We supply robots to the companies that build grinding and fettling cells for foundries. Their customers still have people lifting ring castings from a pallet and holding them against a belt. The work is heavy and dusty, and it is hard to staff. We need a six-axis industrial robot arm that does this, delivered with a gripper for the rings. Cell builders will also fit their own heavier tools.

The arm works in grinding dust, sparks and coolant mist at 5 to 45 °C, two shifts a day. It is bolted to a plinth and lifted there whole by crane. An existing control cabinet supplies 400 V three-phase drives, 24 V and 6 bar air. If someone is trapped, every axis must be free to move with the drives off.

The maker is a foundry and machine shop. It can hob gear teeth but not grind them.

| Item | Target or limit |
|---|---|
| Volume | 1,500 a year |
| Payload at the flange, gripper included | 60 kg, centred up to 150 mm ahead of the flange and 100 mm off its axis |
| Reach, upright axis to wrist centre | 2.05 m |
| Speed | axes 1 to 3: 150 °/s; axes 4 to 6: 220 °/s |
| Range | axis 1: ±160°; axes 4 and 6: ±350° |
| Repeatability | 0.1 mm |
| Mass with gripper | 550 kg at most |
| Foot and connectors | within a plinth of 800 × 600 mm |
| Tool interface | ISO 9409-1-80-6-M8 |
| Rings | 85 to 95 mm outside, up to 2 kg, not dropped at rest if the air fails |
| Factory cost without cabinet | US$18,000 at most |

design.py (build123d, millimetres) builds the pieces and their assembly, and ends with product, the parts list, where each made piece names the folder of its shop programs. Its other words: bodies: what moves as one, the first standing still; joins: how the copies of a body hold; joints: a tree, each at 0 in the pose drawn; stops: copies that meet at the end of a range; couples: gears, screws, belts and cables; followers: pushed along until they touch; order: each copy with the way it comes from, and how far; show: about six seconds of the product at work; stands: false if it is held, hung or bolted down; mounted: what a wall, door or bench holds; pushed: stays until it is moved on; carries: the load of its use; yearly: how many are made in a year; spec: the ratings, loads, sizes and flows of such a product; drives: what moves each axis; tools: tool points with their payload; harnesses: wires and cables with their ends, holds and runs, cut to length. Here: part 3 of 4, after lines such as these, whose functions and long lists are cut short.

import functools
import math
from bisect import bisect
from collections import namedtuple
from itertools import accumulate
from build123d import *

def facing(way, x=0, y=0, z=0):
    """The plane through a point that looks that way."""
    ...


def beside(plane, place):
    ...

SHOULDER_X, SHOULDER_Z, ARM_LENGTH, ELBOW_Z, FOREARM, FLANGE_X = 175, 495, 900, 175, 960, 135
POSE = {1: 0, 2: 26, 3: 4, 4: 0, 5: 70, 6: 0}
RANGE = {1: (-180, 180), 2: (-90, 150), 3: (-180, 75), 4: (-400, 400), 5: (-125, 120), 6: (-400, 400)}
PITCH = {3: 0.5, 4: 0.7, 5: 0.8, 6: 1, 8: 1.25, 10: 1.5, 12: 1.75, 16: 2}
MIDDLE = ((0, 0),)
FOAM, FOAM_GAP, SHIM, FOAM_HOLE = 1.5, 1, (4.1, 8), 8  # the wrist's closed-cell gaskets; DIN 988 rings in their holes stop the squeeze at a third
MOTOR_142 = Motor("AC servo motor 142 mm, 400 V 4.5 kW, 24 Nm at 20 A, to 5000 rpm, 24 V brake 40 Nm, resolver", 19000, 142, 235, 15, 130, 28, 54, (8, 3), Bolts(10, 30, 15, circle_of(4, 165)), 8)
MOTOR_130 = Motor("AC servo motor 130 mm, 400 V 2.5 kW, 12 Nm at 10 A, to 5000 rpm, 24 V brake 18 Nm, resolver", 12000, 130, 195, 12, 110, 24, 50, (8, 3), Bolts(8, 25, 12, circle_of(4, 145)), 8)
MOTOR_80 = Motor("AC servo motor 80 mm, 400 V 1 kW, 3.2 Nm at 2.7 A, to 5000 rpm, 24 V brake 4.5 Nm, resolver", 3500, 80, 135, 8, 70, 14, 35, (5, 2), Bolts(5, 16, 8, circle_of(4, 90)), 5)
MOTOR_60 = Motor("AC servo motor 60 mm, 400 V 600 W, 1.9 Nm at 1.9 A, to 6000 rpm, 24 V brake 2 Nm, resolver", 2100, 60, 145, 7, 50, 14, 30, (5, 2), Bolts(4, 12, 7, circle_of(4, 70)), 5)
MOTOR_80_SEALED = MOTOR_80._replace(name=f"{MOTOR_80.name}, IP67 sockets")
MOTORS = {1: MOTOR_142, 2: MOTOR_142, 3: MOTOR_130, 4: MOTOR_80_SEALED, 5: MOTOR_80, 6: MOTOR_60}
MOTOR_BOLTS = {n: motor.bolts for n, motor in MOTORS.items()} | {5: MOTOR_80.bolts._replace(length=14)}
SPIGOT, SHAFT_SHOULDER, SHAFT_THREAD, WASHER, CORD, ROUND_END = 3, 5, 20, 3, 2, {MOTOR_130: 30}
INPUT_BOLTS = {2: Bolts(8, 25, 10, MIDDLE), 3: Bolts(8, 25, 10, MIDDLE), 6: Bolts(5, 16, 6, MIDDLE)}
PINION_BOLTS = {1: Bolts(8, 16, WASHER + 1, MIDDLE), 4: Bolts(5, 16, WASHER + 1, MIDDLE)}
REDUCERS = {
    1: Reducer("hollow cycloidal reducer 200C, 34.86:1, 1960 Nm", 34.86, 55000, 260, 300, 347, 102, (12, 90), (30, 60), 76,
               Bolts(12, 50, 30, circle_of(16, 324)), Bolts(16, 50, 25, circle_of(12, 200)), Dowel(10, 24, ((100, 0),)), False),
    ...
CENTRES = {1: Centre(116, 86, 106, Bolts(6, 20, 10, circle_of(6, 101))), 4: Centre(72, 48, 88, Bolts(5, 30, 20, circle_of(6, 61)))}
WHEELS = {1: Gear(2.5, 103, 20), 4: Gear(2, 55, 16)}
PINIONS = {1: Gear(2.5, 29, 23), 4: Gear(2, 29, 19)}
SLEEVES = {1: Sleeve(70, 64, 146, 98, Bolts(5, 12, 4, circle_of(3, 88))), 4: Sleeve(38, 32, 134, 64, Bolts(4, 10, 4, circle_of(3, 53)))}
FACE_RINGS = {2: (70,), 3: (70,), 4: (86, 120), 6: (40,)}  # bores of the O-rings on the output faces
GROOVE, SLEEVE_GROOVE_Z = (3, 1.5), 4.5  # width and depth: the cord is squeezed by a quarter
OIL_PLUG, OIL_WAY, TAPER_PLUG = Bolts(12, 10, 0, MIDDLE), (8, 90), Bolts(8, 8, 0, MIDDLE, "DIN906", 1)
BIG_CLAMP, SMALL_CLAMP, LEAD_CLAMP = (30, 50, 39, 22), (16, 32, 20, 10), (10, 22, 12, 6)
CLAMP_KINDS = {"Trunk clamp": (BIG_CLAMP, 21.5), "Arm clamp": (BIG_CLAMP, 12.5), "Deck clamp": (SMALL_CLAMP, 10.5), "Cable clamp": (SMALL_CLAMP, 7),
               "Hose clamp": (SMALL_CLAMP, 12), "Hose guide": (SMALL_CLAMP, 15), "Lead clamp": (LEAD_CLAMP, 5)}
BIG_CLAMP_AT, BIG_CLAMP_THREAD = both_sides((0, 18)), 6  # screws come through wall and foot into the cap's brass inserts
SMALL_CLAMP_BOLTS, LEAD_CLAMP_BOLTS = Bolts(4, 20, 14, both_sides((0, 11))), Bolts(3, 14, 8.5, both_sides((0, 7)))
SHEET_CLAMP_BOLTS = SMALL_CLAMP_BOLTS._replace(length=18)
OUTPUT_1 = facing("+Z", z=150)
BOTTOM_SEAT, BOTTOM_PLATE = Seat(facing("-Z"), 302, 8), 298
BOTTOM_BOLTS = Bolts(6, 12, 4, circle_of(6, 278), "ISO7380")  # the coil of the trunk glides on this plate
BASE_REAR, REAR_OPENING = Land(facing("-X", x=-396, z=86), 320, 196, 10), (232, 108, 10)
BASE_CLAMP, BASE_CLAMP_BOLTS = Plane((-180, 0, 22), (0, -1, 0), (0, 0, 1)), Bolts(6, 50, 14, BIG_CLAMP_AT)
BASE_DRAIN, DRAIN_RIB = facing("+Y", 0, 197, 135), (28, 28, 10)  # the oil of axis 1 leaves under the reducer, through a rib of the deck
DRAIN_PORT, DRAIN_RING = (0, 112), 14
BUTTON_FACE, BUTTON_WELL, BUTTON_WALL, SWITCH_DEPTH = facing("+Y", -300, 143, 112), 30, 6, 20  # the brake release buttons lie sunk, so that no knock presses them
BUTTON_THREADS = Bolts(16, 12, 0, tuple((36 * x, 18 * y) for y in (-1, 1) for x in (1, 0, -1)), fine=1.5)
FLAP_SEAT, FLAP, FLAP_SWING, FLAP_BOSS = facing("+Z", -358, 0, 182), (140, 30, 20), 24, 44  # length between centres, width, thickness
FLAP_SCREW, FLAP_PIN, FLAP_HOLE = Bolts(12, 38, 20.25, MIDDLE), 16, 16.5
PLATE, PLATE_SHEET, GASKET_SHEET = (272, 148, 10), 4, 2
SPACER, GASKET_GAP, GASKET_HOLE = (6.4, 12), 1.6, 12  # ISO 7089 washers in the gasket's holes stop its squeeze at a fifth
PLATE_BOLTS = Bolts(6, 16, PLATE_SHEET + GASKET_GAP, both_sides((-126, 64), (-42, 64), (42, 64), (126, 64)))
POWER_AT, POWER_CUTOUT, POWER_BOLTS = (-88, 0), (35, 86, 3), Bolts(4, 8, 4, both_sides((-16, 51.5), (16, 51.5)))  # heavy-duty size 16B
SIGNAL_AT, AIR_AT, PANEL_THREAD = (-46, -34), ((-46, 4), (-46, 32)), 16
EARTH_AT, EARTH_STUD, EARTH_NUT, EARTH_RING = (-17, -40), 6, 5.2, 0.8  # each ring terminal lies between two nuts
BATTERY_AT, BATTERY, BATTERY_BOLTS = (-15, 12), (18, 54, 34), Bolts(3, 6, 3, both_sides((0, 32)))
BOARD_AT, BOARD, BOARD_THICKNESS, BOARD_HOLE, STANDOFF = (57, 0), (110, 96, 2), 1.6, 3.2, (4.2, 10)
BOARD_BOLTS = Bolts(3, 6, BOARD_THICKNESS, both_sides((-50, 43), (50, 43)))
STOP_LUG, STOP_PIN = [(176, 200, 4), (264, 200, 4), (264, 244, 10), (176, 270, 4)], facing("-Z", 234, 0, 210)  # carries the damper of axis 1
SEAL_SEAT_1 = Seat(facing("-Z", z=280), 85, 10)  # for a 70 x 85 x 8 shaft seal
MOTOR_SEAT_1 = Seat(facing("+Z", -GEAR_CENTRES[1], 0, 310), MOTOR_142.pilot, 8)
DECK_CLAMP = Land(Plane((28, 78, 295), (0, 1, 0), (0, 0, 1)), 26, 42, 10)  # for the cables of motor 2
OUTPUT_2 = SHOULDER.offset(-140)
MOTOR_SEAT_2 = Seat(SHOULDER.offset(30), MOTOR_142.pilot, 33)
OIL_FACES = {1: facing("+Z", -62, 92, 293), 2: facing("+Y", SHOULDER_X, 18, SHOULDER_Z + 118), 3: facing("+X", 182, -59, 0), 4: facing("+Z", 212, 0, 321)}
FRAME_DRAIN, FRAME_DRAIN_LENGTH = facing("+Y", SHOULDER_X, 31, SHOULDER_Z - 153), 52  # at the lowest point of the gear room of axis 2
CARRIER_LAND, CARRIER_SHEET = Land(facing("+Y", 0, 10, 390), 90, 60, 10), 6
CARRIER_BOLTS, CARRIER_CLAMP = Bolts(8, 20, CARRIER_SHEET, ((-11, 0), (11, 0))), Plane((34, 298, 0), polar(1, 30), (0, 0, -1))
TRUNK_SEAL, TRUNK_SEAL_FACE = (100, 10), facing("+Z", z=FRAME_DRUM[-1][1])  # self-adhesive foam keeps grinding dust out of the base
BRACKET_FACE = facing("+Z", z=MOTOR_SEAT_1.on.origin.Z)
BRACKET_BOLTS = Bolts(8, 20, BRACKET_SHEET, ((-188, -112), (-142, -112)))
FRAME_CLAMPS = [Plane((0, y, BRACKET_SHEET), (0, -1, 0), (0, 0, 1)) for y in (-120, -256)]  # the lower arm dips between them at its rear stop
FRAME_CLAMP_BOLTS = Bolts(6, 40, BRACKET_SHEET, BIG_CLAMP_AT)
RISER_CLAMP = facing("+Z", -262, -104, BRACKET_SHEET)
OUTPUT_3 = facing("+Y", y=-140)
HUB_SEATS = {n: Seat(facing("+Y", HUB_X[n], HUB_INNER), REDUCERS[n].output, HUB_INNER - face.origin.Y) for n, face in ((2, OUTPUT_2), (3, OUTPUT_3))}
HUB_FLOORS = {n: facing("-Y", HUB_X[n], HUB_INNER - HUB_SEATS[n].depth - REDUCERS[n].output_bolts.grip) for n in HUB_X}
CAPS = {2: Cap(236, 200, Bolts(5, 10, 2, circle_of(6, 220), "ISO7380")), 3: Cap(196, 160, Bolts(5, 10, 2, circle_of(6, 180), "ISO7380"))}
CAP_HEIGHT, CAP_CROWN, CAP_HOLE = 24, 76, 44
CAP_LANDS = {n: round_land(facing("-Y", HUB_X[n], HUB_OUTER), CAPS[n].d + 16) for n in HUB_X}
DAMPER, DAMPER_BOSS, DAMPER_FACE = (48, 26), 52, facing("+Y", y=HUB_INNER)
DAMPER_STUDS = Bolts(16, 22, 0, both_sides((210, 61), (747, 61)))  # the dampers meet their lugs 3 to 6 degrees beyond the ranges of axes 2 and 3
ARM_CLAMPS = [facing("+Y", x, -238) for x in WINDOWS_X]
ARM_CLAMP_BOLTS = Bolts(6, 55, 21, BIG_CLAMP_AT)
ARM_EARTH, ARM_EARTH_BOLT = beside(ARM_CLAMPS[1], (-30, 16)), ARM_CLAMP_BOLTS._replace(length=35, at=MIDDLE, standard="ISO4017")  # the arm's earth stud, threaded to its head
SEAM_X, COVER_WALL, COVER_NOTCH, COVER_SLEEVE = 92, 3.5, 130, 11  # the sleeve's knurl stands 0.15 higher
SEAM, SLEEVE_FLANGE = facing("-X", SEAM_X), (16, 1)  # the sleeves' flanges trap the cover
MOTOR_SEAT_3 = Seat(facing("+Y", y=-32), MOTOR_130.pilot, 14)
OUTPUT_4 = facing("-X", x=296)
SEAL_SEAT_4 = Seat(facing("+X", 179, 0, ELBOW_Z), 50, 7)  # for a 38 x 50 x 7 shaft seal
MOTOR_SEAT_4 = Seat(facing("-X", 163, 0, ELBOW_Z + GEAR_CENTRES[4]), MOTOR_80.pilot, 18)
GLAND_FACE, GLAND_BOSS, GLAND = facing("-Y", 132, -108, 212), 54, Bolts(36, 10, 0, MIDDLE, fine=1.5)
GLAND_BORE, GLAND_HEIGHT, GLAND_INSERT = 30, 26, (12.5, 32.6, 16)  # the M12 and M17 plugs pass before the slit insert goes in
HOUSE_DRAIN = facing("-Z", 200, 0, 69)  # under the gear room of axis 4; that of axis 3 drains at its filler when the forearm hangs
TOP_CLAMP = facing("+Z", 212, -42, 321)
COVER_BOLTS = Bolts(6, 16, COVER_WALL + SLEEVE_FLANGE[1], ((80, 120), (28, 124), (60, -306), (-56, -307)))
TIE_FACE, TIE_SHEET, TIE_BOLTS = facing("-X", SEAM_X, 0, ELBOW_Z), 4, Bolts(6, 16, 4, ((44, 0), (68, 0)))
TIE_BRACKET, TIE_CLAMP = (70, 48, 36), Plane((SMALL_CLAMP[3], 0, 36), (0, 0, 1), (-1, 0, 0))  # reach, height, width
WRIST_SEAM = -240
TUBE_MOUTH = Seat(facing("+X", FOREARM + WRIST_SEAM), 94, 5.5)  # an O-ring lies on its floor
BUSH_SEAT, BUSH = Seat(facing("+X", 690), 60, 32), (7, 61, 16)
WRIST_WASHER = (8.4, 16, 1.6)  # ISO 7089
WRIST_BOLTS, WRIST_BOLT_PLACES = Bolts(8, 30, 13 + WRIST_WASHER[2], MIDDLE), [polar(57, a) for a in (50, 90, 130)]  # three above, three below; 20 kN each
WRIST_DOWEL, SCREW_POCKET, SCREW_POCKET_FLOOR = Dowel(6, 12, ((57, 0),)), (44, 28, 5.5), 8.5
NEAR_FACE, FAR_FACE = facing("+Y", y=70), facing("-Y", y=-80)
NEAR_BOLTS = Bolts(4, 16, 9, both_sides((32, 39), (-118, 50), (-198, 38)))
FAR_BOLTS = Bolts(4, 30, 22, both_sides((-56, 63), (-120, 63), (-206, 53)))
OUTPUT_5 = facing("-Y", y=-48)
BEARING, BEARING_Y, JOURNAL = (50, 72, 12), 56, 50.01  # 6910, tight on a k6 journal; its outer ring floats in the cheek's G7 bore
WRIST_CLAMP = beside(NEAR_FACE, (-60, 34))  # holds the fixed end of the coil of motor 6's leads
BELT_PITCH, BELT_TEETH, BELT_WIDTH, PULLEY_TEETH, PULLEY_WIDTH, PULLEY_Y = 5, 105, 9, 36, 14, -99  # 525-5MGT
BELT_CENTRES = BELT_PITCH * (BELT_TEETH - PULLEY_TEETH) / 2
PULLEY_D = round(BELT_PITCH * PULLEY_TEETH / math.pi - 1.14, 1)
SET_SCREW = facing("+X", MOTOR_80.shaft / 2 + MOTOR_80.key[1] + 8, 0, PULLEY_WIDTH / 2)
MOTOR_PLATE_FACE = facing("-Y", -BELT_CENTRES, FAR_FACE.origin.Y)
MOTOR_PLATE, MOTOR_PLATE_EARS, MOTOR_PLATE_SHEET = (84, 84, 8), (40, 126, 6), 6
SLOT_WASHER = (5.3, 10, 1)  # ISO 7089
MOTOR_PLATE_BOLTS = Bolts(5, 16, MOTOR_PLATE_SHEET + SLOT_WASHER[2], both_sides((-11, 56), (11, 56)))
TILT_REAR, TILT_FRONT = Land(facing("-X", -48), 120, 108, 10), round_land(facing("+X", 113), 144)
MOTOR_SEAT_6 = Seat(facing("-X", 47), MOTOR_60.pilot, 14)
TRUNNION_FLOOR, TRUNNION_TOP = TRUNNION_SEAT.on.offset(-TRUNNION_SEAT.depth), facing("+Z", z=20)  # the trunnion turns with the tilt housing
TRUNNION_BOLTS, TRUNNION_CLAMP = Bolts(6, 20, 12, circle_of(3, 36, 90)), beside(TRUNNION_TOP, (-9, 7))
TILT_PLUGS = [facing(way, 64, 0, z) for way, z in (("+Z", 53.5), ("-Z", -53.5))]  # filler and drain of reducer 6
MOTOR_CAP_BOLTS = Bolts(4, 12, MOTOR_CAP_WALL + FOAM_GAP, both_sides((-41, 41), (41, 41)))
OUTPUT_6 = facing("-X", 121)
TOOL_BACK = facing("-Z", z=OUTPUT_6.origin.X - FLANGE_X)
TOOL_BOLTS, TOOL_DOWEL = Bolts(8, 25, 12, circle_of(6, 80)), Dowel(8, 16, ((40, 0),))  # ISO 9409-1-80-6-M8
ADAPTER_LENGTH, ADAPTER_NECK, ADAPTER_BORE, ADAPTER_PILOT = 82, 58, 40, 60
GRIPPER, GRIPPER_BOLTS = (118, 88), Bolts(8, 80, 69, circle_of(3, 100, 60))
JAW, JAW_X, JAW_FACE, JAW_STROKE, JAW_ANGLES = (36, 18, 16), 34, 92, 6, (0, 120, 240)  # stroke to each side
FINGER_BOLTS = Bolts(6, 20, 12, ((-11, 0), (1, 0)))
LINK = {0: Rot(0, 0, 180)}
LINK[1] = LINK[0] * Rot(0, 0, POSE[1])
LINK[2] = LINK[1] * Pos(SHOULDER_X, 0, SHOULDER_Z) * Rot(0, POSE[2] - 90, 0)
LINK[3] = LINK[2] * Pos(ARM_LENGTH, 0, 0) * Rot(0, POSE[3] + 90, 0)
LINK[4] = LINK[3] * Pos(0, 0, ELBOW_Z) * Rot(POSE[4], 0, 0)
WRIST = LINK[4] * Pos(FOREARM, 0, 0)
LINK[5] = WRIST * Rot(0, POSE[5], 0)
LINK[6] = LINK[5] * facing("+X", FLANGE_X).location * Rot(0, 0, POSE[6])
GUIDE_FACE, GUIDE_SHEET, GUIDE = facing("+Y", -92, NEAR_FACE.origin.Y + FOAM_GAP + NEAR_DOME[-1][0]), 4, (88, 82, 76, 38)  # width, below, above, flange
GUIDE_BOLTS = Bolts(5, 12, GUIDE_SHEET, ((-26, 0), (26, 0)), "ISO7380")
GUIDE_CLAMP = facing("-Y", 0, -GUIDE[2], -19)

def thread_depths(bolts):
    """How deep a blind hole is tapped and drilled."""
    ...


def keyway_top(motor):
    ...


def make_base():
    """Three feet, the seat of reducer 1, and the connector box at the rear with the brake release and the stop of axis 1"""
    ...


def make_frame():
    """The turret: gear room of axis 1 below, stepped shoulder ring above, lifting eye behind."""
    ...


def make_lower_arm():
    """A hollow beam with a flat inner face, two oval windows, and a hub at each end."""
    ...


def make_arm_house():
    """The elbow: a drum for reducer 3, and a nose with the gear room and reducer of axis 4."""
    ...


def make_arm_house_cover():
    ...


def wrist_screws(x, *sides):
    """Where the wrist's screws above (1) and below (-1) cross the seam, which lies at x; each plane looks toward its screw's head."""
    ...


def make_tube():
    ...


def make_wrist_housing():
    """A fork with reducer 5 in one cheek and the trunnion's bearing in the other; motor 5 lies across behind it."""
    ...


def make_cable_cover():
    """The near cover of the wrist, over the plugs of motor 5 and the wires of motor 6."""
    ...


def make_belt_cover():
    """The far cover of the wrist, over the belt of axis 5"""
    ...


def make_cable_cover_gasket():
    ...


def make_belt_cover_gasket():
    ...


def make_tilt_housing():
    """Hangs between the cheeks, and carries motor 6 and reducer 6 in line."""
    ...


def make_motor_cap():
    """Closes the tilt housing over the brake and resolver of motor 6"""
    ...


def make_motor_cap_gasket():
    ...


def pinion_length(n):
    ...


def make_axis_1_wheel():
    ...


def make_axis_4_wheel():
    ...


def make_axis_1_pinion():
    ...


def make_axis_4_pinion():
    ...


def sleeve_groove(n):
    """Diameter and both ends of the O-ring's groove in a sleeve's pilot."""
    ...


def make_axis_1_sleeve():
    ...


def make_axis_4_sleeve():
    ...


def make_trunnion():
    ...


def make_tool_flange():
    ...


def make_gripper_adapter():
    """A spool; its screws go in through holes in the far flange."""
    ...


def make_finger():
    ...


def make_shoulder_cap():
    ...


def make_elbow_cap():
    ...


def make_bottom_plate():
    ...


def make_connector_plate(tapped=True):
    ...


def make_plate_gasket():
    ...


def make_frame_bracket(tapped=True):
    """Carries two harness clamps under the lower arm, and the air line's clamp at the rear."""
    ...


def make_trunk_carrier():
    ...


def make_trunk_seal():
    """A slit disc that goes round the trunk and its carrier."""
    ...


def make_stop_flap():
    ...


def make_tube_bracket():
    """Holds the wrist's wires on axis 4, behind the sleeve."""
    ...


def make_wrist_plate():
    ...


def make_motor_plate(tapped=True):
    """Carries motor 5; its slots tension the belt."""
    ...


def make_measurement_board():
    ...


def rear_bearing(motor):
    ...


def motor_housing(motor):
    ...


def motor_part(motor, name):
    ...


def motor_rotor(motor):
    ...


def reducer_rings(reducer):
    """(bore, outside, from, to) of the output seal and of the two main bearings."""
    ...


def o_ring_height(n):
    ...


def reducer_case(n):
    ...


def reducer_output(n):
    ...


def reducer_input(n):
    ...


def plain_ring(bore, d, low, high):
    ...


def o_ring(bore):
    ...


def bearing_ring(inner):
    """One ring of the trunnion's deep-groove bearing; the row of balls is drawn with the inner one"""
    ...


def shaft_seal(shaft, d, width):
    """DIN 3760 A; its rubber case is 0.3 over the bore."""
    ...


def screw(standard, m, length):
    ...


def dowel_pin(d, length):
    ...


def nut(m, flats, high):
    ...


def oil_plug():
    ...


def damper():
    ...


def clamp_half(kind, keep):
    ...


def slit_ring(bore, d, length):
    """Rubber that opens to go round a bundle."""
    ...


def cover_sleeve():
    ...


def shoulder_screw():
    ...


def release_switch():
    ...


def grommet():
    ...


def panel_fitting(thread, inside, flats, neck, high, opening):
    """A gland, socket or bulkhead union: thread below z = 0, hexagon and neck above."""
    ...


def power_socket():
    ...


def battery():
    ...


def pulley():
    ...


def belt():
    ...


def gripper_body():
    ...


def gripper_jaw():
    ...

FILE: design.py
# ======== Where everything sits

def at(link, plane, height=0):
    return link * plane.offset(height).location


FLIP = Rot(180, 0, 0)
BODY = {0: "base", 1: "frame", 2: "lower arm", 3: "arm house", 4: "forearm", 5: "tilt", 6: "flange"}
MOTOR_BODY = {1: BODY[1], 2: BODY[1], 3: BODY[3], 4: BODY[3], 5: BODY[4], 6: BODY[5]}
OUTPUT_BODY = {1: BODY[0], 2: BODY[2], 3: BODY[2], 4: BODY[4], 5: BODY[5], 6: BODY[6]}
REDUCER_AT = {1: at(LINK[1], OUTPUT_1), 2: at(LINK[1], OUTPUT_2), 3: at(LINK[3], OUTPUT_3),
              4: at(LINK[3] * Pos(0, 0, ELBOW_Z), OUTPUT_4), 5: at(WRIST, OUTPUT_5), 6: at(LINK[5], OUTPUT_6)}
OUTPUT_AT = {1: at(LINK[0], OUTPUT_1), **{n: at(LINK[2], seat.on, -seat.depth) for n, seat in HUB_SEATS.items()},
             4: at(LINK[4], OUTPUT_4), 5: at(LINK[5], OUTPUT_5), 6: at(LINK[6], TOOL_BACK)}
MOTOR_PLATE_AT = at(WRIST, MOTOR_PLATE_FACE)
MOTOR_AT = {1: at(LINK[1], MOTOR_SEAT_1.on), 2: at(LINK[1], MOTOR_SEAT_2.on) * Rot(0, 0, 180), 3: at(LINK[3], MOTOR_SEAT_3.on),
            4: at(LINK[3], MOTOR_SEAT_4.on), 5: MOTOR_PLATE_AT * FLIP, 6: at(LINK[5], MOTOR_SEAT_6.on)}
ROTOR_AT = {**MOTOR_AT, 4: MOTOR_AT[4] * Rot(0, 0, 90)}
INPUT_AT = {**REDUCER_AT, 2: REDUCER_AT[2] * Rot(0, 0, 180), 4: REDUCER_AT[4] * Rot(0, 0, 90)}
WHEEL_AT = {n: INPUT_AT[n] * Pos(0, 0, CENTRES[n].top) for n in CENTRES}
PINION_AT = {n: ROTOR_AT[n] * Pos(0, 0, -SHAFT_SHOULDER - pinion_length(n)) for n in PINIONS}
PULLEYS_AT = [at(WRIST, facing("-Y", x, PULLEY_Y)) for x in (0, -BELT_CENTRES)]
PLATE_AT = at(LINK[0], BASE_REAR.on, GASKET_GAP)
PANEL_AT = PLATE_AT * Pos(0, 0, PLATE_SHEET)
BOARD_PLACE = PANEL_AT * Pos(*BOARD_AT, -STANDOFF[1]) * FLIP
BATTERY_PLACE = PLATE_AT * Pos(*BATTERY_AT) * FLIP
BOTTOM_AT = at(LINK[0], BOTTOM_SEAT.on, -BOTTOM_SEAT.depth)
BRACKET_AT, TIE_AT, GUIDE_AT = at(LINK[1], BRACKET_FACE), at(LINK[3], TIE_FACE), at(WRIST, GUIDE_FACE)
CARRIER_AT, FLAP_AT, TRUNNION_AT = at(LINK[1], CARRIER_LAND.on), at(LINK[0], FLAP_SEAT), at(LINK[5], TRUNNION_FLOOR)
BUTTONS_AT = [at(LINK[0], beside(BUTTON_FACE, place)) for place in BUTTON_THREADS.at]
DAMPERS_AT = [*(at(LINK[2], beside(DAMPER_FACE, place)) for place in DAMPER_STUDS.at), at(LINK[1], STOP_PIN)]
WRIST_SCREWS_AT = [at(WRIST, on) for on in wrist_screws(WRIST_SEAM, 1, -1)]
LIDS = {"Cable cover": (NEAR_BOLTS, at(WRIST, NEAR_FACE), BODY[4]), "Belt cover": (FAR_BOLTS, at(WRIST, FAR_FACE), BODY[4]), "Motor cap": (MOTOR_CAP_BOLTS, at(LINK[5], TILT_REAR.on), BODY[5])}
CAP_AT = {n: at(LINK[2], land.on) for n, land in CAP_LANDS.items()}
Clamp = namedtuple("Clamp", "kind link foot bolts", defaults=[SMALL_CLAMP_BOLTS])
CLAMPS = {"base clamp": Clamp("Trunk clamp", 0, at(LINK[0], BASE_CLAMP), BASE_CLAMP_BOLTS),
          "carrier clamp": Clamp("Trunk clamp", 1, at(CARRIER_AT, CARRIER_CLAMP), FRAME_CLAMP_BOLTS),
          "frame clamp": Clamp("Trunk clamp", 1, at(BRACKET_AT, FRAME_CLAMPS[0]), FRAME_CLAMP_BOLTS),
          "loop clamp": Clamp("Arm clamp", 1, at(BRACKET_AT, FRAME_CLAMPS[1]), FRAME_CLAMP_BOLTS),
          "lower clamp": Clamp("Arm clamp", 2, at(LINK[2], ARM_CLAMPS[0]), ARM_CLAMP_BOLTS),
          "upper clamp": Clamp("Arm clamp", 2, at(LINK[2], ARM_CLAMPS[1]), ARM_CLAMP_BOLTS),
          "deck clamp": Clamp("Deck clamp", 1, at(LINK[1], DECK_CLAMP.on)), "tube clamp": Clamp("Cable clamp", 3, at(TIE_AT, TIE_CLAMP), SHEET_CLAMP_BOLTS),
          "riser clamp": Clamp("Hose clamp", 1, at(BRACKET_AT, RISER_CLAMP)), "wrist clamp": Clamp("Hose clamp", 4, at(GUIDE_AT, GUIDE_CLAMP), SHEET_CLAMP_BOLTS),
          "guide": Clamp("Hose guide", 3, at(LINK[3], TOP_CLAMP)),
          "trunnion clamp": Clamp("Lead clamp", 5, at(TRUNNION_AT, TRUNNION_CLAMP), LEAD_CLAMP_BOLTS), "cheek clamp": Clamp("Lead clamp", 4, at(WRIST, WRIST_CLAMP), LEAD_CLAMP_BOLTS)}
BUSH_AT = at(LINK[4], BUSH_SEAT.on, -BUSH_SEAT.depth)
GLAND_AT = at(LINK[3], GLAND_FACE)
OIL_PLUGS = [(1, OIL_FACES[1]), (1, OIL_FACES[2]), (3, OIL_FACES[3]), (3, OIL_FACES[4]), (2, HUB_FLOORS[2]), (2, HUB_FLOORS[3]), (1, FRAME_DRAIN), (0, BASE_DRAIN), (3, HOUSE_DRAIN)]  # link and seat
OIL_AT = {k: at(LINK[link], face) for k, (link, face) in enumerate(OIL_PLUGS, 1)}
EARTHS_AT = [PLATE_AT * Pos(*EARTH_AT) * FLIP, at(LINK[2], ARM_EARTH)]
GRIPPER_AT = LINK[6] * Pos(0, 0, ADAPTER_LENGTH)
JAWS_AT = [GRIPPER_AT * Rot(0, 0, angle) * Pos(JAW_X, 0, JAW_FACE) for angle in JAW_ANGLES]
DOWELS = [(REDUCERS[n].dowel, OUTPUT_AT[n]) for n in REDUCERS] + [(WRIST_DOWEL, at(LINK[4], TUBE_MOUTH.on)), (TOOL_DOWEL, LINK[6])]

# Each set of screws: its sizes, the face where its threads begin (looking toward the heads), and its body.
SCREWS = {
    **{f"case {n}": (r.case_bolts, REDUCER_AT[n] * (Pos(0, 0, r.collar[0]) if n == 5 else Pos(0, 0, r.collar[1]) * FLIP), MOTOR_BODY[n]) for n, r in REDUCERS.items()},
    **{f"output {n}": (r.output_bolts, OUTPUT_AT[n] if r.through else OUTPUT_AT[n] * FLIP, OUTPUT_BODY[n]) for n, r in REDUCERS.items()},
    **{f"motor {n}": (bolts, MOTOR_AT[n], MOTOR_BODY[n]) for n, bolts in MOTOR_BOLTS.items()},
    **{f"input {n}": (bolts, ROTOR_AT[n] * Pos(0, 0, -MOTORS[n].shaft_length) * FLIP, f"rotor {n}") for n, bolts in {**INPUT_BOLTS, **PINION_BOLTS}.items()},
    **{f"wheel {n}": (CENTRES[n].bolts, WHEEL_AT[n], f"input {n}") for n in CENTRES},
    **{f"sleeve {n}": (SLEEVES[n].bolts, OUTPUT_AT[n] * FLIP, OUTPUT_BODY[n]) for n in SLEEVES},
    **{f"cap {n}": (CAPS[n].bolts, CAP_AT[n], BODY[2]) for n in CAPS},
    **{name: (c.bolts, c.foot * FLIP if c.bolts.at == BIG_CLAMP_AT else c.foot, BODY[c.link]) for name, c in CLAMPS.items()},
    **{f"finger {k}": (FINGER_BOLTS, place, f"jaw {k}") for k, place in enumerate(JAWS_AT, 1)},
    "bottom plate": (BOTTOM_BOLTS, BOTTOM_AT, BODY[0]),
    "connector plate": (PLATE_BOLTS, at(LINK[0], BASE_REAR.on), BODY[0]),
    "power socket": (POWER_BOLTS, PANEL_AT * Pos(*POWER_AT), BODY[0]),
    "board": (BOARD_BOLTS, BOARD_PLACE, BODY[0]),
    "battery": (BATTERY_BOLTS, BATTERY_PLACE, BODY[0]),
    "frame bracket": (BRACKET_BOLTS, BRACKET_AT, BODY[1]),
    "trunk carrier": (CARRIER_BOLTS, CARRIER_AT, BODY[1]),
    "arm earth": (ARM_EARTH_BOLT, EARTHS_AT[1] * FLIP, BODY[2]),
    "tube bracket": (TIE_BOLTS, TIE_AT, BODY[3]),
    "arm house cover": (COVER_BOLTS, at(LINK[3], SEAM), BODY[3]),
    **{f"wrist {k}": (WRIST_BOLTS, place, BODY[4]) for k, place in enumerate(WRIST_SCREWS_AT, 1)},
    **LIDS,
    "trunnion": (TRUNNION_BOLTS, TRUNNION_AT, BODY[5]),
    "motor plate": (MOTOR_PLATE_BOLTS, MOTOR_PLATE_AT, BODY[4]),
    "wrist plate": (GUIDE_BOLTS, GUIDE_AT, BODY[4]),
    "adapter": (TOOL_BOLTS, LINK[6], BODY[6]),
    "gripper": (GRIPPER_BOLTS, GRIPPER_AT, BODY[6])}


def screw_name(bolts):
    kind = {"ISO4762": "Screw", "ISO7380": "Button screw", "ISO4017": "Hexagon bolt"}[bolts.standard]
    return f"{kind} M{bolts.m}x{bolts.length}"


def screws(name):
    return [face * Pos(x, y, bolts.grip) * screw(bolts.standard, bolts.m, bolts.length)
            for bolts, face, _ in SCREWS.values() if screw_name(bolts) == name for x, y in bolts.at]


def dowels(d, length):
    return [face * Pos(*dowel.at[0], -length / 2) * dowel_pin(d, length) for dowel, face in DOWELS if dowel[:2] == (d, length)]


def clamps(kind, keep=Keep.BOTTOM):
    return [c.foot * clamp_half(kind, keep) for c in CLAMPS.values() if c.kind == kind]


def in_motors(motor, name):
    """That part of each motor of one size."""
    axes = [n for n in MOTORS if MOTORS[n] == motor]
    if name == "housing":
        return [MOTOR_AT[n] * motor_housing(motor) for n in axes]
    if name == "rotor":
        return [ROTOR_AT[n] * motor_rotor(motor) for n in axes]
    if name == "O-ring":
        return [MOTOR_AT[n] * Pos(0, 0, 0.3 * CORD) * o_ring(motor.pilot + 1) for n in axes]
    return [MOTOR_AT[n] * place * motor_part(motor, name) for n in axes for place in [Pos(), rear_bearing(motor)][:1 + (name == "bearing")]]


def main_bearings(n):
    _, first, second = reducer_rings(REDUCERS[n])
    return [REDUCER_AT[n] * Pos(0, 0, z) * plain_ring(*first) for z in (0, second[2] - first[2])]


def output_seal(n):
    return REDUCER_AT[n] * plain_ring(*reducer_rings(REDUCERS[n])[0])


def case_o_ring(n):
    return REDUCER_AT[n] * Pos(0, 0, o_ring_height(n)) * o_ring(REDUCERS[n].pilot - 3)


def face_o_rings(size):
    return [OUTPUT_AT[n] * Pos(0, 0, CORD / 2 - GROOVE[1]) * o_ring(size) for n, sizes in FACE_RINGS.items() if size in sizes]


def sleeve_o_ring(n):
    return OUTPUT_AT[n] * Pos(0, 0, SLEEVE_GROOVE_Z) * o_ring(sleeve_groove(n)[0])


if __name__ == "__main__":
    assembly = Compound(children=[
        LINK[0] * make_base(),  # Base-1
        LINK[1] * make_frame(),  # Frame-1
        LINK[2] * make_lower_arm(),  # Lower arm-1
        LINK[3] * make_arm_house(),  # Arm house-1
        LINK[3] * make_arm_house_cover(),  # Arm house cover-1
        LINK[4] * make_tube(),  # Tube-1
        WRIST * make_wrist_housing(),  # Wrist housing-1
        at(WRIST, NEAR_FACE, FOAM_GAP) * make_cable_cover(),  # Cable cover-1
        at(WRIST, FAR_FACE, FOAM_GAP) * make_belt_cover(),  # Belt cover-1
        LINK[5] * make_tilt_housing(),  # Tilt housing-1
        at(LINK[5], TILT_REAR.on, FOAM_GAP) * make_motor_cap(),  # Motor cap-1
        at(WRIST, NEAR_FACE, (FOAM_GAP - FOAM) / 2) * make_cable_cover_gasket(),  # Cable cover gasket-1
        at(WRIST, FAR_FACE, (FOAM_GAP - FOAM) / 2) * make_belt_cover_gasket(),  # Belt cover gasket-1
        at(LINK[5], TILT_REAR.on, (FOAM_GAP - FOAM) / 2) * make_motor_cap_gasket(),  # Motor cap gasket-1
        WHEEL_AT[1] * make_axis_1_wheel(),  # Axis 1 wheel-1

        WHEEL_AT[4] * make_axis_4_wheel(),  # Axis 4 wheel-1
        PINION_AT[1] * make_axis_1_pinion(),  # Axis 1 pinion-1
        PINION_AT[4] * make_axis_4_pinion(),  # Axis 4 pinion-1
        OUTPUT_AT[1] * make_axis_1_sleeve(),  # Axis 1 sleeve-1
        OUTPUT_AT[4] * make_axis_4_sleeve(),  # Axis 4 sleeve-1
        TRUNNION_AT * make_trunnion(),  # Trunnion-1
        LINK[6] * make_tool_flange(),  # Tool flange-1
        LINK[6] * make_gripper_adapter(),  # Gripper adapter-1
        *[place * make_finger() for place in JAWS_AT],  # Finger
        CAP_AT[2] * make_shoulder_cap(),  # Shoulder cap-1
        CAP_AT[3] * make_elbow_cap(),  # Elbow cap-1
        BOTTOM_AT * make_bottom_plate(),  # Bottom plate-1
        PLATE_AT * make_connector_plate(),  # Connector plate-1
        at(LINK[0], BASE_REAR.on, (GASKET_GAP - GASKET_SHEET) / 2) * make_plate_gasket(),  # Plate gasket-1
        BRACKET_AT * make_frame_bracket(),  # Frame bracket-1
        CARRIER_AT * make_trunk_carrier(),  # Trunk carrier-1
        at(LINK[1], TRUNK_SEAL_FACE) * make_trunk_seal(),  # Trunk seal-1
        FLAP_AT * make_stop_flap(),  # Stop flap-1
        TIE_AT * make_tube_bracket(),  # Tube bracket-1
        GUIDE_AT * make_wrist_plate(),  # Wrist plate-1
        MOTOR_PLATE_AT * make_motor_plate(),  # Motor plate-1
        BOARD_PLACE * make_measurement_board(),  # Measurement board-1
        *in_motors(MOTOR_142, "housing"),  # Main motor housing
        *in_motors(MOTOR_142, "stator"),  # Main motor stator
        *in_motors(MOTOR_142, "rotor"),  # Main motor rotor
        *in_motors(MOTOR_142, "brake"),  # Main motor brake
        *in_motors(MOTOR_142, "resolver"),  # Main motor resolver
        *in_motors(MOTOR_142, "bearing"),  # Main motor bearing
        *in_motors(MOTOR_142, "O-ring"),  # Main motor O-ring
        *in_motors(MOTOR_130, "housing"),  # Elbow motor housing
        *in_motors(MOTOR_130, "stator"),  # Elbow motor stator
        *in_motors(MOTOR_130, "rotor"),  # Elbow motor rotor
        *in_motors(MOTOR_130, "brake"),  # Elbow motor brake
        *in_motors(MOTOR_130, "resolver"),  # Elbow motor resolver
        *in_motors(MOTOR_130, "bearing"),  # Elbow motor bearing
        *in_motors(MOTOR_130, "O-ring"),  # Elbow motor O-ring
        *in_motors(MOTOR_80_SEALED, "housing"),  # Forearm motor housing
        *in_motors(MOTOR_80_SEALED, "stator"),  # Forearm motor stator
        *in_motors(MOTOR_80_SEALED, "rotor"),  # Forearm motor rotor
        *in_motors(MOTOR_80_SEALED, "brake"),  # Forearm motor brake
        *in_motors(MOTOR_80_SEALED, "resolver"),  # Forearm motor resolver
        *in_motors(MOTOR_80_SEALED, "bearing"),  # Forearm motor bearing
        *in_motors(MOTOR_80_SEALED, "O-ring"),  # Forearm motor O-ring
        *in_motors(MOTOR_80, "housing"),  # Wrist motor housing
        *in_motors(MOTOR_80, "stator"),  # Wrist motor stator
        *in_motors(MOTOR_80, "rotor"),  # Wrist motor rotor
        *in_motors(MOTOR_80, "brake"),  # Wrist motor brake
        *in_motors(MOTOR_80, "resolver"),  # Wrist motor resolver
        *in_motors(MOTOR_80, "bearing"),  # Wrist motor bearing
        *in_motors(MOTOR_80, "O-ring"),  # Wrist motor O-ring
        *in_motors(MOTOR_60, "housing"),  # Flange motor housing
        *in_motors(MOTOR_60, "stator"),  # Flange motor stator
        *in_motors(MOTOR_60, "rotor"),  # Flange motor rotor
        *in_motors(MOTOR_60, "brake"),  # Flange motor brake
        *in_motors(MOTOR_60, "resolver"),  # Flange motor resolver
        *in_motors(MOTOR_60, "bearing"),  # Flange motor bearing
        *in_motors(MOTOR_60, "O-ring"),  # Flange motor O-ring
        REDUCER_AT[1] * reducer_case(1),  # Reducer 1 case-1
        OUTPUT_AT[1] * reducer_output(1),  # Reducer 1 output-1
        INPUT_AT[1] * reducer_input(1),  # Reducer 1 input-1
        *main_bearings(1),  # Reducer 1 main bearing
        output_seal(1),  # Reducer 1 seal-1
        case_o_ring(1),  # Reducer 1 O-ring-1
        REDUCER_AT[2] * reducer_case(2),  # Reducer 2 case-1
        OUTPUT_AT[2] * reducer_output(2),  # Reducer 2 output-1
        INPUT_AT[2] * reducer_input(2),  # Reducer 2 input-1
        *main_bearings(2),  # Reducer 2 main bearing
        output_seal(2),  # Reducer 2 seal-1
        case_o_ring(2),  # Reducer 2 O-ring-1
        REDUCER_AT[3] * reducer_case(3),  # Reducer 3 case-1
        OUTPUT_AT[3] * reducer_output(3),  # Reducer 3 output-1
        INPUT_AT[3] * reducer_input(3),  # Reducer 3 input-1
        *main_bearings(3),  # Reducer 3 main bearing
        output_seal(3),  # Reducer 3 seal-1
        case_o_ring(3),  # Reducer 3 O-ring-1
        REDUCER_AT[4] * reducer_case(4),  # Reducer 4 case-1
        OUTPUT_AT[4] * reducer_output(4),  # Reducer 4 output-1
        INPUT_AT[4] * reducer_input(4),  # Reducer 4 input-1
        *main_bearings(4),  # Reducer 4 main bearing
        output_seal(4),  # Reducer 4 seal-1
        case_o_ring(4),  # Reducer 4 O-ring-1
        REDUCER_AT[5] * reducer_case(5),  # Reducer 5 case-1
        OUTPUT_AT[5] * reducer_output(5),  # Reducer 5 output-1
        INPUT_AT[5] * reducer_input(5),  # Reducer 5 input-1
        *main_bearings(5),  # Reducer 5 main bearing
        output_seal(5),  # Reducer 5 seal-1
        case_o_ring(5),  # Reducer 5 O-ring-1
        REDUCER_AT[6] * reducer_case(6),  # Reducer 6 case-1
        OUTPUT_AT[6] * reducer_output(6),  # Reducer 6 output-1
        INPUT_AT[6] * reducer_input(6),  # Reducer 6 input-1
        *main_bearings(6),  # Reducer 6 main bearing
        output_seal(6),  # Reducer 6 seal-1
        case_o_ring(6),  # Reducer 6 O-ring-1
        *face_o_rings(*FACE_RINGS[2]),  # Hub O-ring
        *face_o_rings(FACE_RINGS[4][0]),  # Tube inner O-ring
        *face_o_rings(FACE_RINGS[4][1]),  # Tube outer O-ring
        *face_o_rings(*FACE_RINGS[6]),  # Tool flange O-ring
        OUTPUT_AT[1] * Pos(*DRAIN_PORT, CORD / 2 - GROOVE[1]) * o_ring(DRAIN_RING),  # Drain O-ring-1
        at(LINK[4], TUBE_MOUTH.on, CORD / 2 - TUBE_MOUTH.depth) * o_ring(TUBE_MOUTH.d - 2 * CORD),  # Wrist O-ring-1
        sleeve_o_ring(1),  # Axis 1 sleeve O-ring-1
        sleeve_o_ring(4),  # Axis 4 sleeve O-ring-1
        at(LINK[1], SEAL_SEAT_1.on, -SEAL_SEAT_1.depth) * shaft_seal(SLEEVES[1].d, SEAL_SEAT_1.d, 8),  # Axis 1 sleeve seal-1
        at(LINK[3], SEAL_SEAT_4.on, -SEAL_SEAT_4.depth) * shaft_seal(SLEEVES[4].d, SEAL_SEAT_4.d, 7),  # Axis 4 sleeve seal-1
        PINION_AT[1] * plain_ring(8.4, 36, -WASHER, 0),  # Axis 1 end washer-1
        PINION_AT[4] * plain_ring(5.3, 20, -WASHER, 0),  # Axis 4 end washer-1
        at(LINK[5], facing("+Y", y=BEARING_Y)) * bearing_ring(inner=True),  # Trunnion bearing inner ring-1
        at(WRIST, facing("+Y", y=BEARING_Y)) * bearing_ring(inner=False),  # Trunnion bearing outer ring-1
        *[place * pulley() for place in PULLEYS_AT],  # Pulley
        *[at(place, SET_SCREW) * screw("ISO4026", 4, 8) for place in PULLEYS_AT],  # Set screw
        at(WRIST, facing("-Y", -BELT_CENTRES / 2, PULLEY_Y - PULLEY_WIDTH / 2)) * belt(),  # Belt-1
        *[place * damper() for place in DAMPERS_AT],  # Damper
        FLAP_AT * shoulder_screw(),  # Shoulder screw-1
        *[place * release_switch() for place in BUTTONS_AT],  # Brake release switch
        *[place * plain_ring(0, 12, -3, 5) for place in BUTTONS_AT],  # Brake release button
        *[place * oil_plug() for place in OIL_AT.values()],  # Oil plug
        *[at(LINK[5], face) * screw(TAPER_PLUG.standard, TAPER_PLUG.m, TAPER_PLUG.length) for face in TILT_PLUGS],  # Taper plug
        *clamps("Trunk clamp"),  # Trunk clamp
        *clamps("Trunk clamp", Keep.TOP),  # Trunk clamp cap
        *clamps("Arm clamp"),  # Arm clamp
        *clamps("Arm clamp", Keep.TOP),  # Arm clamp cap
        *clamps("Deck clamp"),  # Deck clamp
        *clamps("Deck clamp", Keep.TOP),  # Deck clamp cap
        *clamps("Cable clamp"),  # Cable clamp
        *clamps("Cable clamp", Keep.TOP),  # Cable clamp cap
        *clamps("Hose clamp"),  # Hose clamp
        *clamps("Hose clamp", Keep.TOP),  # Hose clamp cap
        *clamps("Hose guide"),  # Hose guide
        *clamps("Hose guide", Keep.TOP),  # Hose guide cap
        *clamps("Lead clamp"),  # Lead clamp
        *clamps("Lead clamp", Keep.TOP),  # Lead clamp cap
        *[place * Pos(0, 0, CAP_HEIGHT) * grommet() for place in CAP_AT.values()],  # Grommet
        *[at(LINK[3], SEAM) * Pos(x, y) * cover_sleeve() for x, y in COVER_BOLTS.at],  # Cover sleeve
        *[face * Pos(x, y) * plain_ring(*SHIM, 0, FOAM_GAP) for bolts, face, _ in LIDS.values() for x, y in bolts.at],  # Gasket ring
        *[place * Pos(0, 0, WRIST_BOLTS.grip - WRIST_WASHER[2]) * plain_ring(*WRIST_WASHER[:2], 0, WRIST_WASHER[2]) for place in WRIST_SCREWS_AT],  # Wrist washer
        *[MOTOR_PLATE_AT * Pos(x, y, MOTOR_PLATE_SHEET) * plain_ring(*SLOT_WASHER[:2], 0, SLOT_WASHER[2]) for x, y in MOTOR_PLATE_BOLTS.at],  # Slot washer
        GLAND_AT * panel_fitting(GLAND.m, GLAND.length, 41, 39, GLAND_HEIGHT, GLAND_BORE),  # Gland-1
        GLAND_AT * Pos(0, 0, GLAND_HEIGHT - GLAND_INSERT[2]) * slit_ring(*GLAND_INSERT),  # Gland insert-1
        BUSH_AT * slit_ring(*BUSH),  # Cable bush-1
        PANEL_AT * Pos(*POWER_AT) * power_socket(),  # Power socket-1
        PANEL_AT * Pos(*SIGNAL_AT) * panel_fitting(PANEL_THREAD, 12, 19, 12, 18, 8),  # Signal socket-1
        *[PANEL_AT * Pos(x, y) * panel_fitting(PANEL_THREAD, 22, 19, 13, 12, 6) for x, y in AIR_AT],  # Air union
        *[PLATE_AT * Pos(x, y) * FLIP * nut(PANEL_THREAD, 19, 4) for x, y in (SIGNAL_AT, *AIR_AT)],  # Panel nut
        PANEL_AT * Pos(*EARTH_AT) * FLIP * plain_ring(0, EARTH_STUD, 0, 16),  # Earth stud-1
        *[place * Pos(0, 0, z) * nut(EARTH_STUD, 10, EARTH_NUT) for place in EARTHS_AT for z in (0, EARTH_NUT + EARTH_RING)],  # Earth nut
        *[at(LINK[0], BASE_REAR.on) * Pos(x, y) * plain_ring(*SPACER, 0, GASKET_GAP) for x, y in PLATE_BOLTS.at],  # Gasket spacer
        *[BOARD_PLACE * Pos(x, y, -STANDOFF[1]) * plain_ring(BOARD_BOLTS.m, STANDOFF[0], 0, STANDOFF[1]) for x, y in BOARD_BOLTS.at],  # Standoff
        BATTERY_PLACE * battery(),  # Battery-1
        GRIPPER_AT * gripper_body(),  # Gripper body-1
        *[place * gripper_jaw() for place in JAWS_AT],  # Gripper jaw
        *dowels(10, 24),  # Dowel 10x24
        *dowels(8, 16),  # Dowel 8x16
        *dowels(6, 12),  # Dowel 6x12
        *dowels(5, 10),  # Dowel 5x10
        *screws("Hexagon bolt M6x35"),  # Hexagon bolt M6x35
        *screws("Screw M3x6"),  # Screw M3x6
        *screws("Screw M3x14"),  # Screw M3x14
        *screws("Screw M4x8"),  # Screw M4x8
        *screws("Screw M4x10"),  # Screw M4x10
        *screws("Screw M4x12"),  # Screw M4x12
        *screws("Screw M4x16"),  # Screw M4x16
        *screws("Screw M4x18"),  # Screw M4x18
        *screws("Screw M4x20"),  # Screw M4x20
        *screws("Screw M4x30"),  # Screw M4x30
        *screws("Screw M5x12"),  # Screw M5x12
        *screws("Screw M5x14"),  # Screw M5x14
        *screws("Screw M5x16"),  # Screw M5x16
        *screws("Screw M5x20"),  # Screw M5x20
        *screws("Screw M5x30"),  # Screw M5x30
        *screws("Screw M6x16"),  # Screw M6x16
        *screws("Screw M6x20"),  # Screw M6x20
        *screws("Screw M6x30"),  # Screw M6x30
        *screws("Screw M6x40"),  # Screw M6x40
        *screws("Screw M6x50"),  # Screw M6x50
        *screws("Screw M6x55"),  # Screw M6x55
        *screws("Screw M8x16"),  # Screw M8x16
        *screws("Screw M8x20"),  # Screw M8x20
        *screws("Screw M8x25"),  # Screw M8x25
        *screws("Screw M8x30"),  # Screw M8x30
        *screws("Screw M8x80"),  # Screw M8x80
        *screws("Screw M10x30"),  # Screw M10x30
        *screws("Screw M10x40"),  # Screw M10x40
        *screws("Screw M12x40"),  # Screw M12x40
        *screws("Screw M12x50"),  # Screw M12x50
        *screws("Screw M16x45"),  # Screw M16x45
        *screws("Screw M16x50"),  # Screw M16x50
        *screws("Button screw M5x10"),  # Button screw M5x10
        *screws("Button screw M5x12"),  # Button screw M5x12
        *screws("Button screw M6x12"),  # Button screw M6x12
    ])


# ======== Pieces, bodies and joints

RED, MILD_STEEL, GEAR_STEEL, COVER_PLASTIC = "#e8261c paint", "mild steel S235", "alloy steel 42CrMo4", "PC-ABS V0"
IRON, CAST_ALUMINIUM = "ductile iron", "aluminium A356"  # GJS-500-7; the foundry quenches and ages arm house, tube and wrist housing to T6 (165 MPa yield) before they are milled
MADE = {"Base": (IRON, RED), "Frame": (IRON, RED), "Lower arm": (IRON, RED), "Arm house": (CAST_ALUMINIUM, RED), "Arm house cover": (COVER_PLASTIC, "#e8261c plastic"),
        "Tube": (CAST_ALUMINIUM, RED), "Wrist housing": (CAST_ALUMINIUM, RED), "Cable cover": (CAST_ALUMINIUM, RED), "Belt cover": (CAST_ALUMINIUM, RED),
        "Tilt housing": (IRON, RED), "Motor cap": (COVER_PLASTIC, "#e8261c plastic"),
        **{f"Axis {n} {gear}": (GEAR_STEEL, "steel") for n in WHEELS for gear in ("wheel", "pinion")},
        **{f"Axis {n} sleeve": ("steel C45", "steel") for n in SLEEVES},
        "Trunnion": ("alloy steel 42CrMo4", "steel"), "Tool flange": ("alloy steel 42CrMo4", "blackened steel"),
        "Gripper adapter": ("aluminium 6061-T6", "aluminium"), "Finger": ("alloy steel 42CrMo4", "blackened steel"),
        "Shoulder cap": ("aluminium 3003-H14", RED), "Elbow cap": ("aluminium 3003-H14", RED), "Bottom plate": (MILD_STEEL, "zinc steel"),
        "Connector plate": (MILD_STEEL, "zinc steel"), "Plate gasket": ("rubber NBR", "black rubber"), "Frame bracket": (MILD_STEEL, RED),
        "Trunk carrier": (MILD_STEEL, "zinc steel"), "Stop flap": (MILD_STEEL, "zinc steel"), "Trunk seal": ("foam", "black rubber"),
        **{f"{lid} gasket": ("foam", "black rubber") for lid in LIDS},
        "Tube bracket": (MILD_STEEL, "zinc steel"), "Wrist plate": (MILD_STEEL, "zinc steel"), "Motor plate": (MILD_STEEL, "zinc steel"), "Measurement board": ("FR4", "green plastic")}
MOTOR_NAMES = {MOTOR_142: "Main motor", MOTOR_130: "Elbow motor", MOTOR_80_SEALED: "Forearm motor", MOTOR_80: "Wrist motor", MOTOR_60: "Flange motor"}
MOTOR_PARTS = {"housing": (0.26, RED), "stator": (0.42, "copper"), "rotor": (0.22, "steel"), "brake": (0.06, "zinc steel"), "resolver": (0.02, "brass"), "bearing": (0.01, "chrome")}  # share of the mass
REDUCER_PARTS = {"case": (0.33, "blackened steel"), "output": (0.6, "steel"), "input": (0.038, "steel"), "main bearing": (0.015, "chrome"), "seal": (0.002, "brown rubber")}
GRIPPER_NAME = "three-jaw gripper, double-acting pneumatic cylinder with grip-keeping spring, bore 80, 780 N at 6 bar, at least 270 N without air"
SWITCH_NAME = "push button M16x1.5, IP67, momentary change-over, 24 V 3 A"


def point(place, *local):
    return list((place * Pos(*local)).position if local else place.position)


def way(place, *local):
    """A direction of a frame; its z axis unless another is given."""
    return list(Vector(point(place, *(local or (0, 0, 1)))) - place.position)


def threads(on, places, m, depth, male=False, pitch=None):
    return [{"male": male, "d": m, "pitch": pitch or PITCH[m], "from": point(on.location, x, y, 0), "to": point(on.location, x, y, -depth)} for x, y in places]


def tapped(on, bolts):
    return threads(on, bolts.at, bolts.m, thread_depths(bolts)[0])


def bought(name, finish, grams, material="steel", **more):
    return {"bought": name, "finish": finish, "grams": round(grams, 1), "material": material, **more}


def numbered(name, count, first=1):
    return [f"{name}-{k}" for k in range(first, first + count)]


def of_motor(n, *parts):
    """The copies of these parts in the motor of axis n."""
    before = sum(MOTORS[k] == MOTORS[n] for k in range(1, n))
    return [copy for part in parts for count in [1 + (part == "bearing")] for copy in numbered(f"{MOTOR_NAMES[MOTORS[n]]} {part}", count, before * count + 1)]


def of_reducer(n, *parts):
    return [copy for part in parts for copy in numbered(f"Reducer {n} {part}", 1 + (part == "main bearing"))]


pieces = {name: {"folder": name.lower().replace(" ", "_"), "material": material, "finish": finish} for name, (material, finish) in MADE.items()}
for motor, name in MOTOR_NAMES.items():
    pieces.update({f"{name} {part}": bought(motor.name, finish, share * motor.grams) for part, (share, finish) in MOTOR_PARTS.items()})
    pieces[f"{name} rotor"]["threads"] = threads(facing("-Z", z=-motor.shaft_length), MIDDLE, motor.end_screw, SHAFT_THREAD)
    pieces[f"{name} O-ring"] = {"bought": f"ORING {motor.pilot + 1}x{CORD}"}
for n, reducer in REDUCERS.items():
    pieces.update({f"Reducer {n} {part}": bought(reducer.name, finish, share * reducer.grams, "rubber FKM" if part == "seal" else "steel") for part, (share, finish) in REDUCER_PARTS.items()})
    pieces[f"Reducer {n} output"]["threads"] = ([] if reducer.through else tapped(facing("-Z"), reducer.output_bolts)) + (tapped(facing("-Z"), SLEEVES[n].bolts) if n in SLEEVES else [])
    pieces[f"Reducer {n} input"]["threads"] = tapped(Plane.XY.offset(CENTRES[n].top), CENTRES[n].bolts) if n in CENTRES else []
    pieces[f"Reducer {n} O-ring"] = {"bought": f"ORING {reducer.pilot - 3}x{CORD}"}
pieces.update({
    **{screw_name(bolts): {"bought": f"{bolts.standard} M{bolts.m}x{bolts.length}"} for bolts, _, _ in SCREWS.values()},
    **{f"Dowel {dowel.d}x{dowel.length}": {"bought": f"ISO2338 {dowel.d}x{dowel.length}"} for dowel, _ in DOWELS},
    **{f"{name} O-ring": {"bought": f"ORING {size}x{CORD}"} for name, size in zip(("Hub", "Tube inner", "Tube outer", "Tool flange"), FACE_RINGS[2] + FACE_RINGS[4] + FACE_RINGS[6])},
    **{f"Axis {n} sleeve O-ring": {"bought": f"ORING {sleeve_groove(n)[0]:g}x{CORD}"} for n in SLEEVES},
    "Drain O-ring": {"bought": f"ORING {DRAIN_RING}x{CORD}"}, "Wrist O-ring": {"bought": f"ORING {TUBE_MOUTH.d - 2 * CORD}x{CORD}"},
    "Gasket spacer": {"bought": f"ISO7089 M{PLATE_BOLTS.m}"}, "Wrist washer": {"bought": f"ISO7089 M{WRIST_BOLTS.m}"}, "Slot washer": {"bought": f"ISO7089 M{MOTOR_PLATE_BOLTS.m}"},
    "Gasket ring": bought("shim washer DIN 988 4x8x1", "steel", 0.3),
    "Shoulder screw": bought(f"shoulder screw ISO 7379 {FLAP_PIN}x{FLAP[2]}", "blackened steel", 80, threads=threads(Plane.XY, MIDDLE, FLAP_SCREW.m, FLAP_SCREW.length - FLAP_SCREW.grip, True)),
    "Brake release switch": bought(SWITCH_NAME, "steel", 14, "stainless steel 304", threads=threads(Plane.XY, MIDDLE, BUTTON_THREADS.m, BUTTON_THREADS.length, True, BUTTON_THREADS.fine)),
    "Brake release button": bought(SWITCH_NAME, "black plastic", 1, "PA6"),
    "Taper plug": bought("screw plug DIN 906 M8x1 with sealing coat", "zinc steel", 2, threads=threads(Plane.XY, MIDDLE, TAPER_PLUG.m, TAPER_PLUG.length, True, TAPER_PLUG.fine)),
    "Axis 1 sleeve seal": bought("shaft seal DIN 3760 A 70x85x8 FKM", "brown rubber", 30, "rubber FKM"),
    "Axis 4 sleeve seal": bought("shaft seal DIN 3760 A 38x50x7 FKM", "brown rubber", 12, "rubber FKM"),
    "Axis 1 end washer": bought("shaft end washer 8.4x36x3", "steel", 22), "Axis 4 end washer": bought("shaft end washer 5.3x20x3", "steel", 7),
    **{f"Trunnion bearing {side} ring": bought("sealed ball bearing 6910-2RS C3, 50x72x12", "chrome", 66) for side in ("inner", "outer")},
    "Pulley": bought(f"timing pulley 5MGT, {PULLEY_TEETH} teeth, bore 14 with keyway", "aluminium", 90, "aluminium", threads=threads(facing("+X", PULLEY_D / 2, 0, PULLEY_WIDTH / 2), MIDDLE, 4, PULLEY_D / 2 - keyway_top(MOTOR_80))),
    "Set screw": {"bought": "ISO4026 M4x8"},
    "Belt": bought(f"timing belt GT3 {BELT_PITCH * BELT_TEETH}-5MGT-{BELT_WIDTH}", "black rubber", 20, "rubber CR"),
    "Damper": bought("stop damper 48x26, polyurethane on a steel core with M16 stud, class 10.9", "#e4e6ea paint", 220, threads=threads(Plane.XY, MIDDLE, DAMPER_STUDS.m, DAMPER_STUDS.length, True)),
    "Oil plug": bought("screw plug M12 with bonded seal", "zinc steel", 16, threads=threads(Plane.XY, MIDDLE, OIL_PLUG.m, OIL_PLUG.length, True)),
    **{kind + half: bought(f"two-piece {kind.lower()}, {opening} mm", "black plastic", math.prod(size[:3]) / 2300, "PA6-GF30",
                           threads=threads(facing("+Z", z=size[2]), BIG_CLAMP_AT, BIG_CLAMP_THREAD, size[2] - size[3]) if half and size == BIG_CLAMP else [])
       for kind, (size, opening) in CLAMP_KINDS.items() for half in ("", " cap")},
    "Cover sleeve": bought(f"knurled compression limiter 6.6x{COVER_SLEEVE}x{COVER_WALL} with flange {SLEEVE_FLANGE[0]}x{SLEEVE_FLANGE[1]}", "zinc steel", 3),
    "Grommet": bought(f"grommet for a {CAP_HOLE} mm hole", "black rubber", 10, "rubber CR"),
    "Gland": bought("cable entry M36x1.5 for ready-made cables", "black plastic", 30, "PA6", threads=threads(Plane.XY, MIDDLE, GLAND.m, GLAND.length, True, GLAND.fine)),
    "Gland insert": bought(f"slit sealing insert {GLAND_INSERT[0]}x{GLAND_BORE}", "black rubber", 12, "rubber NBR"),
    "Cable bush": bought(f"split cable bush {BUSH[0]}x{BUSH_SEAT.d}", "black rubber", 50, "rubber NBR"),
    "Power socket": bought("heavy-duty modular panel socket with flange gasket, size 16B, 400 V, 8 contacts of 40 A, 18 of 16 A, 16 of 10 A and earth", "grey paint", 300, "aluminium"),
    "Signal socket": bought("M12 panel socket, 8 pins, 30 V 2 A", "nickel", 25, "brass", threads=threads(Plane.XY, MIDDLE, PANEL_THREAD, 12, True, 1.5)),
    "Air union": bought("push-in bulkhead union for 6 mm hose", "nickel", 35, "brass", threads=threads(Plane.XY, MIDDLE, PANEL_THREAD, 22, True, 1.5)),
    "Panel nut": bought("lock nut M16x1.5", "nickel", 4, "brass", threads=threads(Plane.XY.offset(4), MIDDLE, PANEL_THREAD, 4, False, 1.5)),
    "Earth stud": {"bought": f"STUD M{EARTH_STUD}x16"}, "Earth nut": {"bought": f"ISO4032 M{EARTH_STUD}"}, "Standoff": {"bought": f"STANDOFF M3x{STANDOFF[1]}"},
    "Battery": bought("primary battery pack 3.6 V 5 Ah with fuse, diode and leads", "blue plastic", 50, "ABS"),
    "Gripper body": bought(GRIPPER_NAME, "aluminium", 3000, "aluminium"),
    "Gripper jaw": bought(GRIPPER_NAME, "blackened steel", 90, threads=tapped(Plane.XY, FINGER_BOLTS))})

screw_sets, counts = {}, {}
for role, (bolts, _, _) in SCREWS.items():
    name = screw_name(bolts)
    screw_sets[role] = numbered(name, len(bolts.at), counts.get(name, 0) + 1)
    counts[name] = counts.get(name, 0) + len(bolts.at)
CLAMP = {name: f"{kind}-{k}" for kind in CLAMP_KINDS for k, name in enumerate((name for name, c in CLAMPS.items() if c.kind == kind), 1)}
CLAMP_CAP = {name: copy.replace("-", " cap-") for name, copy in CLAMP.items()}
GASKET_RINGS = {"Cable cover": numbered("Gasket ring", 6), "Belt cover": numbered("Gasket ring", 6, 7), "Motor cap": numbered("Gasket ring", 4, 13)}
DOWEL = {1: "Dowel 10x24-1", 2: "Dowel 10x24-2", 3: "Dowel 8x16-1", 4: "Dowel 6x12-1", 5: "Dowel 5x10-1", 6: "Dowel 5x10-2", "wrist": "Dowel 6x12-2", "tool": "Dowel 8x16-2"}

bodies = {
    BODY[0]: ["Base-1", "Axis 1 sleeve-1", "Axis 1 sleeve O-ring-1"],
    BODY[1]: ["Frame-1", "Axis 1 sleeve seal-1", "Frame bracket-1", "Trunk carrier-1", "Trunk seal-1", "Damper-5"],
    BODY[2]: ["Lower arm-1", "Shoulder cap-1", "Elbow cap-1", *numbered("Grommet", 2), *numbered("Damper", 4), *numbered("Hub O-ring", 2), *numbered("Earth nut", 2, 3)],
    BODY[3]: ["Arm house-1", "Arm house cover-1", *numbered("Cover sleeve", 4), "Axis 4 sleeve seal-1", "Tube bracket-1", "Gland-1", "Gland insert-1"],
    BODY[4]: ["Tube-1", "Axis 4 sleeve-1", "Cable bush-1", "Wrist housing-1", DOWEL["wrist"], "Trunnion bearing outer ring-1", "Motor plate-1", *numbered("Slot washer", 4), "Belt-1",
              "Wrist O-ring-1", *numbered("Wrist washer", 6), "Wrist plate-1", "Axis 4 sleeve O-ring-1", "Tube inner O-ring-1", "Tube outer O-ring-1"],
    BODY[5]: ["Tilt housing-1", "Trunnion-1", "Trunnion bearing inner ring-1", *numbered("Taper plug", 2)],
    BODY[6]: ["Tool flange-1", "Tool flange O-ring-1", DOWEL["tool"], "Gripper adapter-1", "Gripper body-1"],
    **{f"rotor {n}": of_motor(n, "rotor") + of_reducer(n, "input") for n in INPUT_BOLTS},
    **{f"rotor {n}": of_motor(n, "rotor") + [f"Axis {n} pinion-1", f"Axis {n} end washer-1"] for n in PINIONS},
    **{f"input {n}": of_reducer(n, "input") + [f"Axis {n} wheel-1"] for n in WHEELS},
    "rotor 5": of_motor(5, "rotor") + ["Pulley-2"], "input 5": of_reducer(5, "input") + ["Pulley-1"],
    **{f"jaw {k}": [f"Gripper jaw-{k}", f"Finger-{k}"] for k in (1, 2, 3)},
    "stop flap": ["Stop flap-1"]}
bodies["input 5"].append("Set screw-1")
bodies["rotor 5"].append("Set screw-2")
for n in MOTORS:
    bodies[MOTOR_BODY[n]] += of_motor(n, "housing", "stator", "brake", "resolver", "bearing", "O-ring") + of_reducer(n, "case", "main bearing", "seal", "O-ring")
    bodies[OUTPUT_BODY[n]] += of_reducer(n, "output") + [DOWEL[n]]
for name, c in CLAMPS.items():
    bodies[BODY[c.link]] += [CLAMP[name], CLAMP_CAP[name]]
for k, (link, _) in enumerate(OIL_PLUGS, 1):
    bodies[BODY[link]].append(f"Oil plug-{k}")
for lid, (_, _, body) in LIDS.items():
    bodies[body] += [f"{lid}-1", f"{lid} gasket-1", *GASKET_RINGS[lid]]
for role, (_, _, body) in SCREWS.items():
    bodies[body] += screw_sets[role]

AXES = {1: (LINK[1], (0, 0, 1)), 2: (LINK[2], (0, 1, 0)), 3: (LINK[3], (0, 1, 0)), 4: (LINK[4], (1, 0, 0)), 5: (LINK[5], (0, 1, 0)), 6: (LINK[6], (0, 0, 1))}
AXIS = {n: way(link, *local) for n, (link, local) in AXES.items()}
joints = [{"name": f"axis {n}", "type": "hinge", "on": BODY[n - 1], "moves": BODY[n], "at": point(AXES[n][0]), "axis": AXIS[n], "range": [end - POSE[n] for end in RANGE[n]]} for n in AXES]
joints += [{"name": f"rotor {n}", "type": "hinge", "on": MOTOR_BODY[n], "moves": f"rotor {n}", "at": point(MOTOR_AT[n]), "axis": AXIS[n]} for n in AXES]
joints += [{"name": f"input {n}", "type": "hinge", "on": MOTOR_BODY[n], "moves": f"input {n}", "at": point(REDUCER_AT[n]), "axis": AXIS[n]} for n in AXES if n not in INPUT_BOLTS]
joints += [{"name": "stop flap", "type": "hinge", "on": BODY[0], "moves": "stop flap", "at": point(FLAP_AT), "axis": way(FLAP_AT), "range": [-FLAP_SWING, FLAP_SWING]}]
joints += [{"name": f"jaw {k}", "type": "slide", "on": BODY[6], "moves": f"jaw {k}", "at": point(place), "axis": way(place, 1, 0, 0), "range": [-JAW_STROKE, JAW_STROKE]} for k, place in enumerate(JAWS_AT, 1)]

# Where the motor rides on the moving link (axes 1 and 3), the reducer's input turns against the axis.
couples = [{"follows": f"{'rotor' if n in INPUT_BOLTS else 'input'} {n}", "drive": f"axis {n}", "ratio": reducer.ratio * (-1 if MOTOR_BODY[n] == BODY[n] else 1),
            "between": of_reducer(n, "input", "output"), "unit": True} for n, reducer in REDUCERS.items()]
couples += [{"follows": f"rotor {n}", "drive": f"input {n}", "ratio": -WHEELS[n].teeth / PINIONS[n].teeth, "between": [f"Axis {n} pinion-1", f"Axis {n} wheel-1"]} for n in WHEELS]
couples += [{"follows": "rotor 5", "drive": "input 5", "between": ["Pulley-2", "Pulley-1"], "belt": "Belt-1"}]
TORQUE = {1: (1960, 4900), 2: (3100, 7800), 3: (1225, 3060), 4: (280, 800), 5: (205, 600), 6: (122, 244)}  # N m, rated and peak: the lesser of reducer and motor x ratio x 0.8


# ======== Order of assembly

def put(copies, place=None, travel=0):
    """The copies come along the z axis of a frame; from below it if travel is negative."""
    step = {"put": [copies] if isinstance(copies, str) else copies}
    return {**step, "from": way(place, 0, 0, math.copysign(1, travel)), "travel": abs(travel)} if travel else step


def fasten(role, beyond=15):
    bolts, face, _ = SCREWS[role]
    return put(screw_sets[role], face, bolts.length + beyond)


def built(name, steps, place, travel):
    """A group that is built aside, and then put on."""
    return [{"group": name, "steps": steps}, put(f"@{name}", place, travel)]
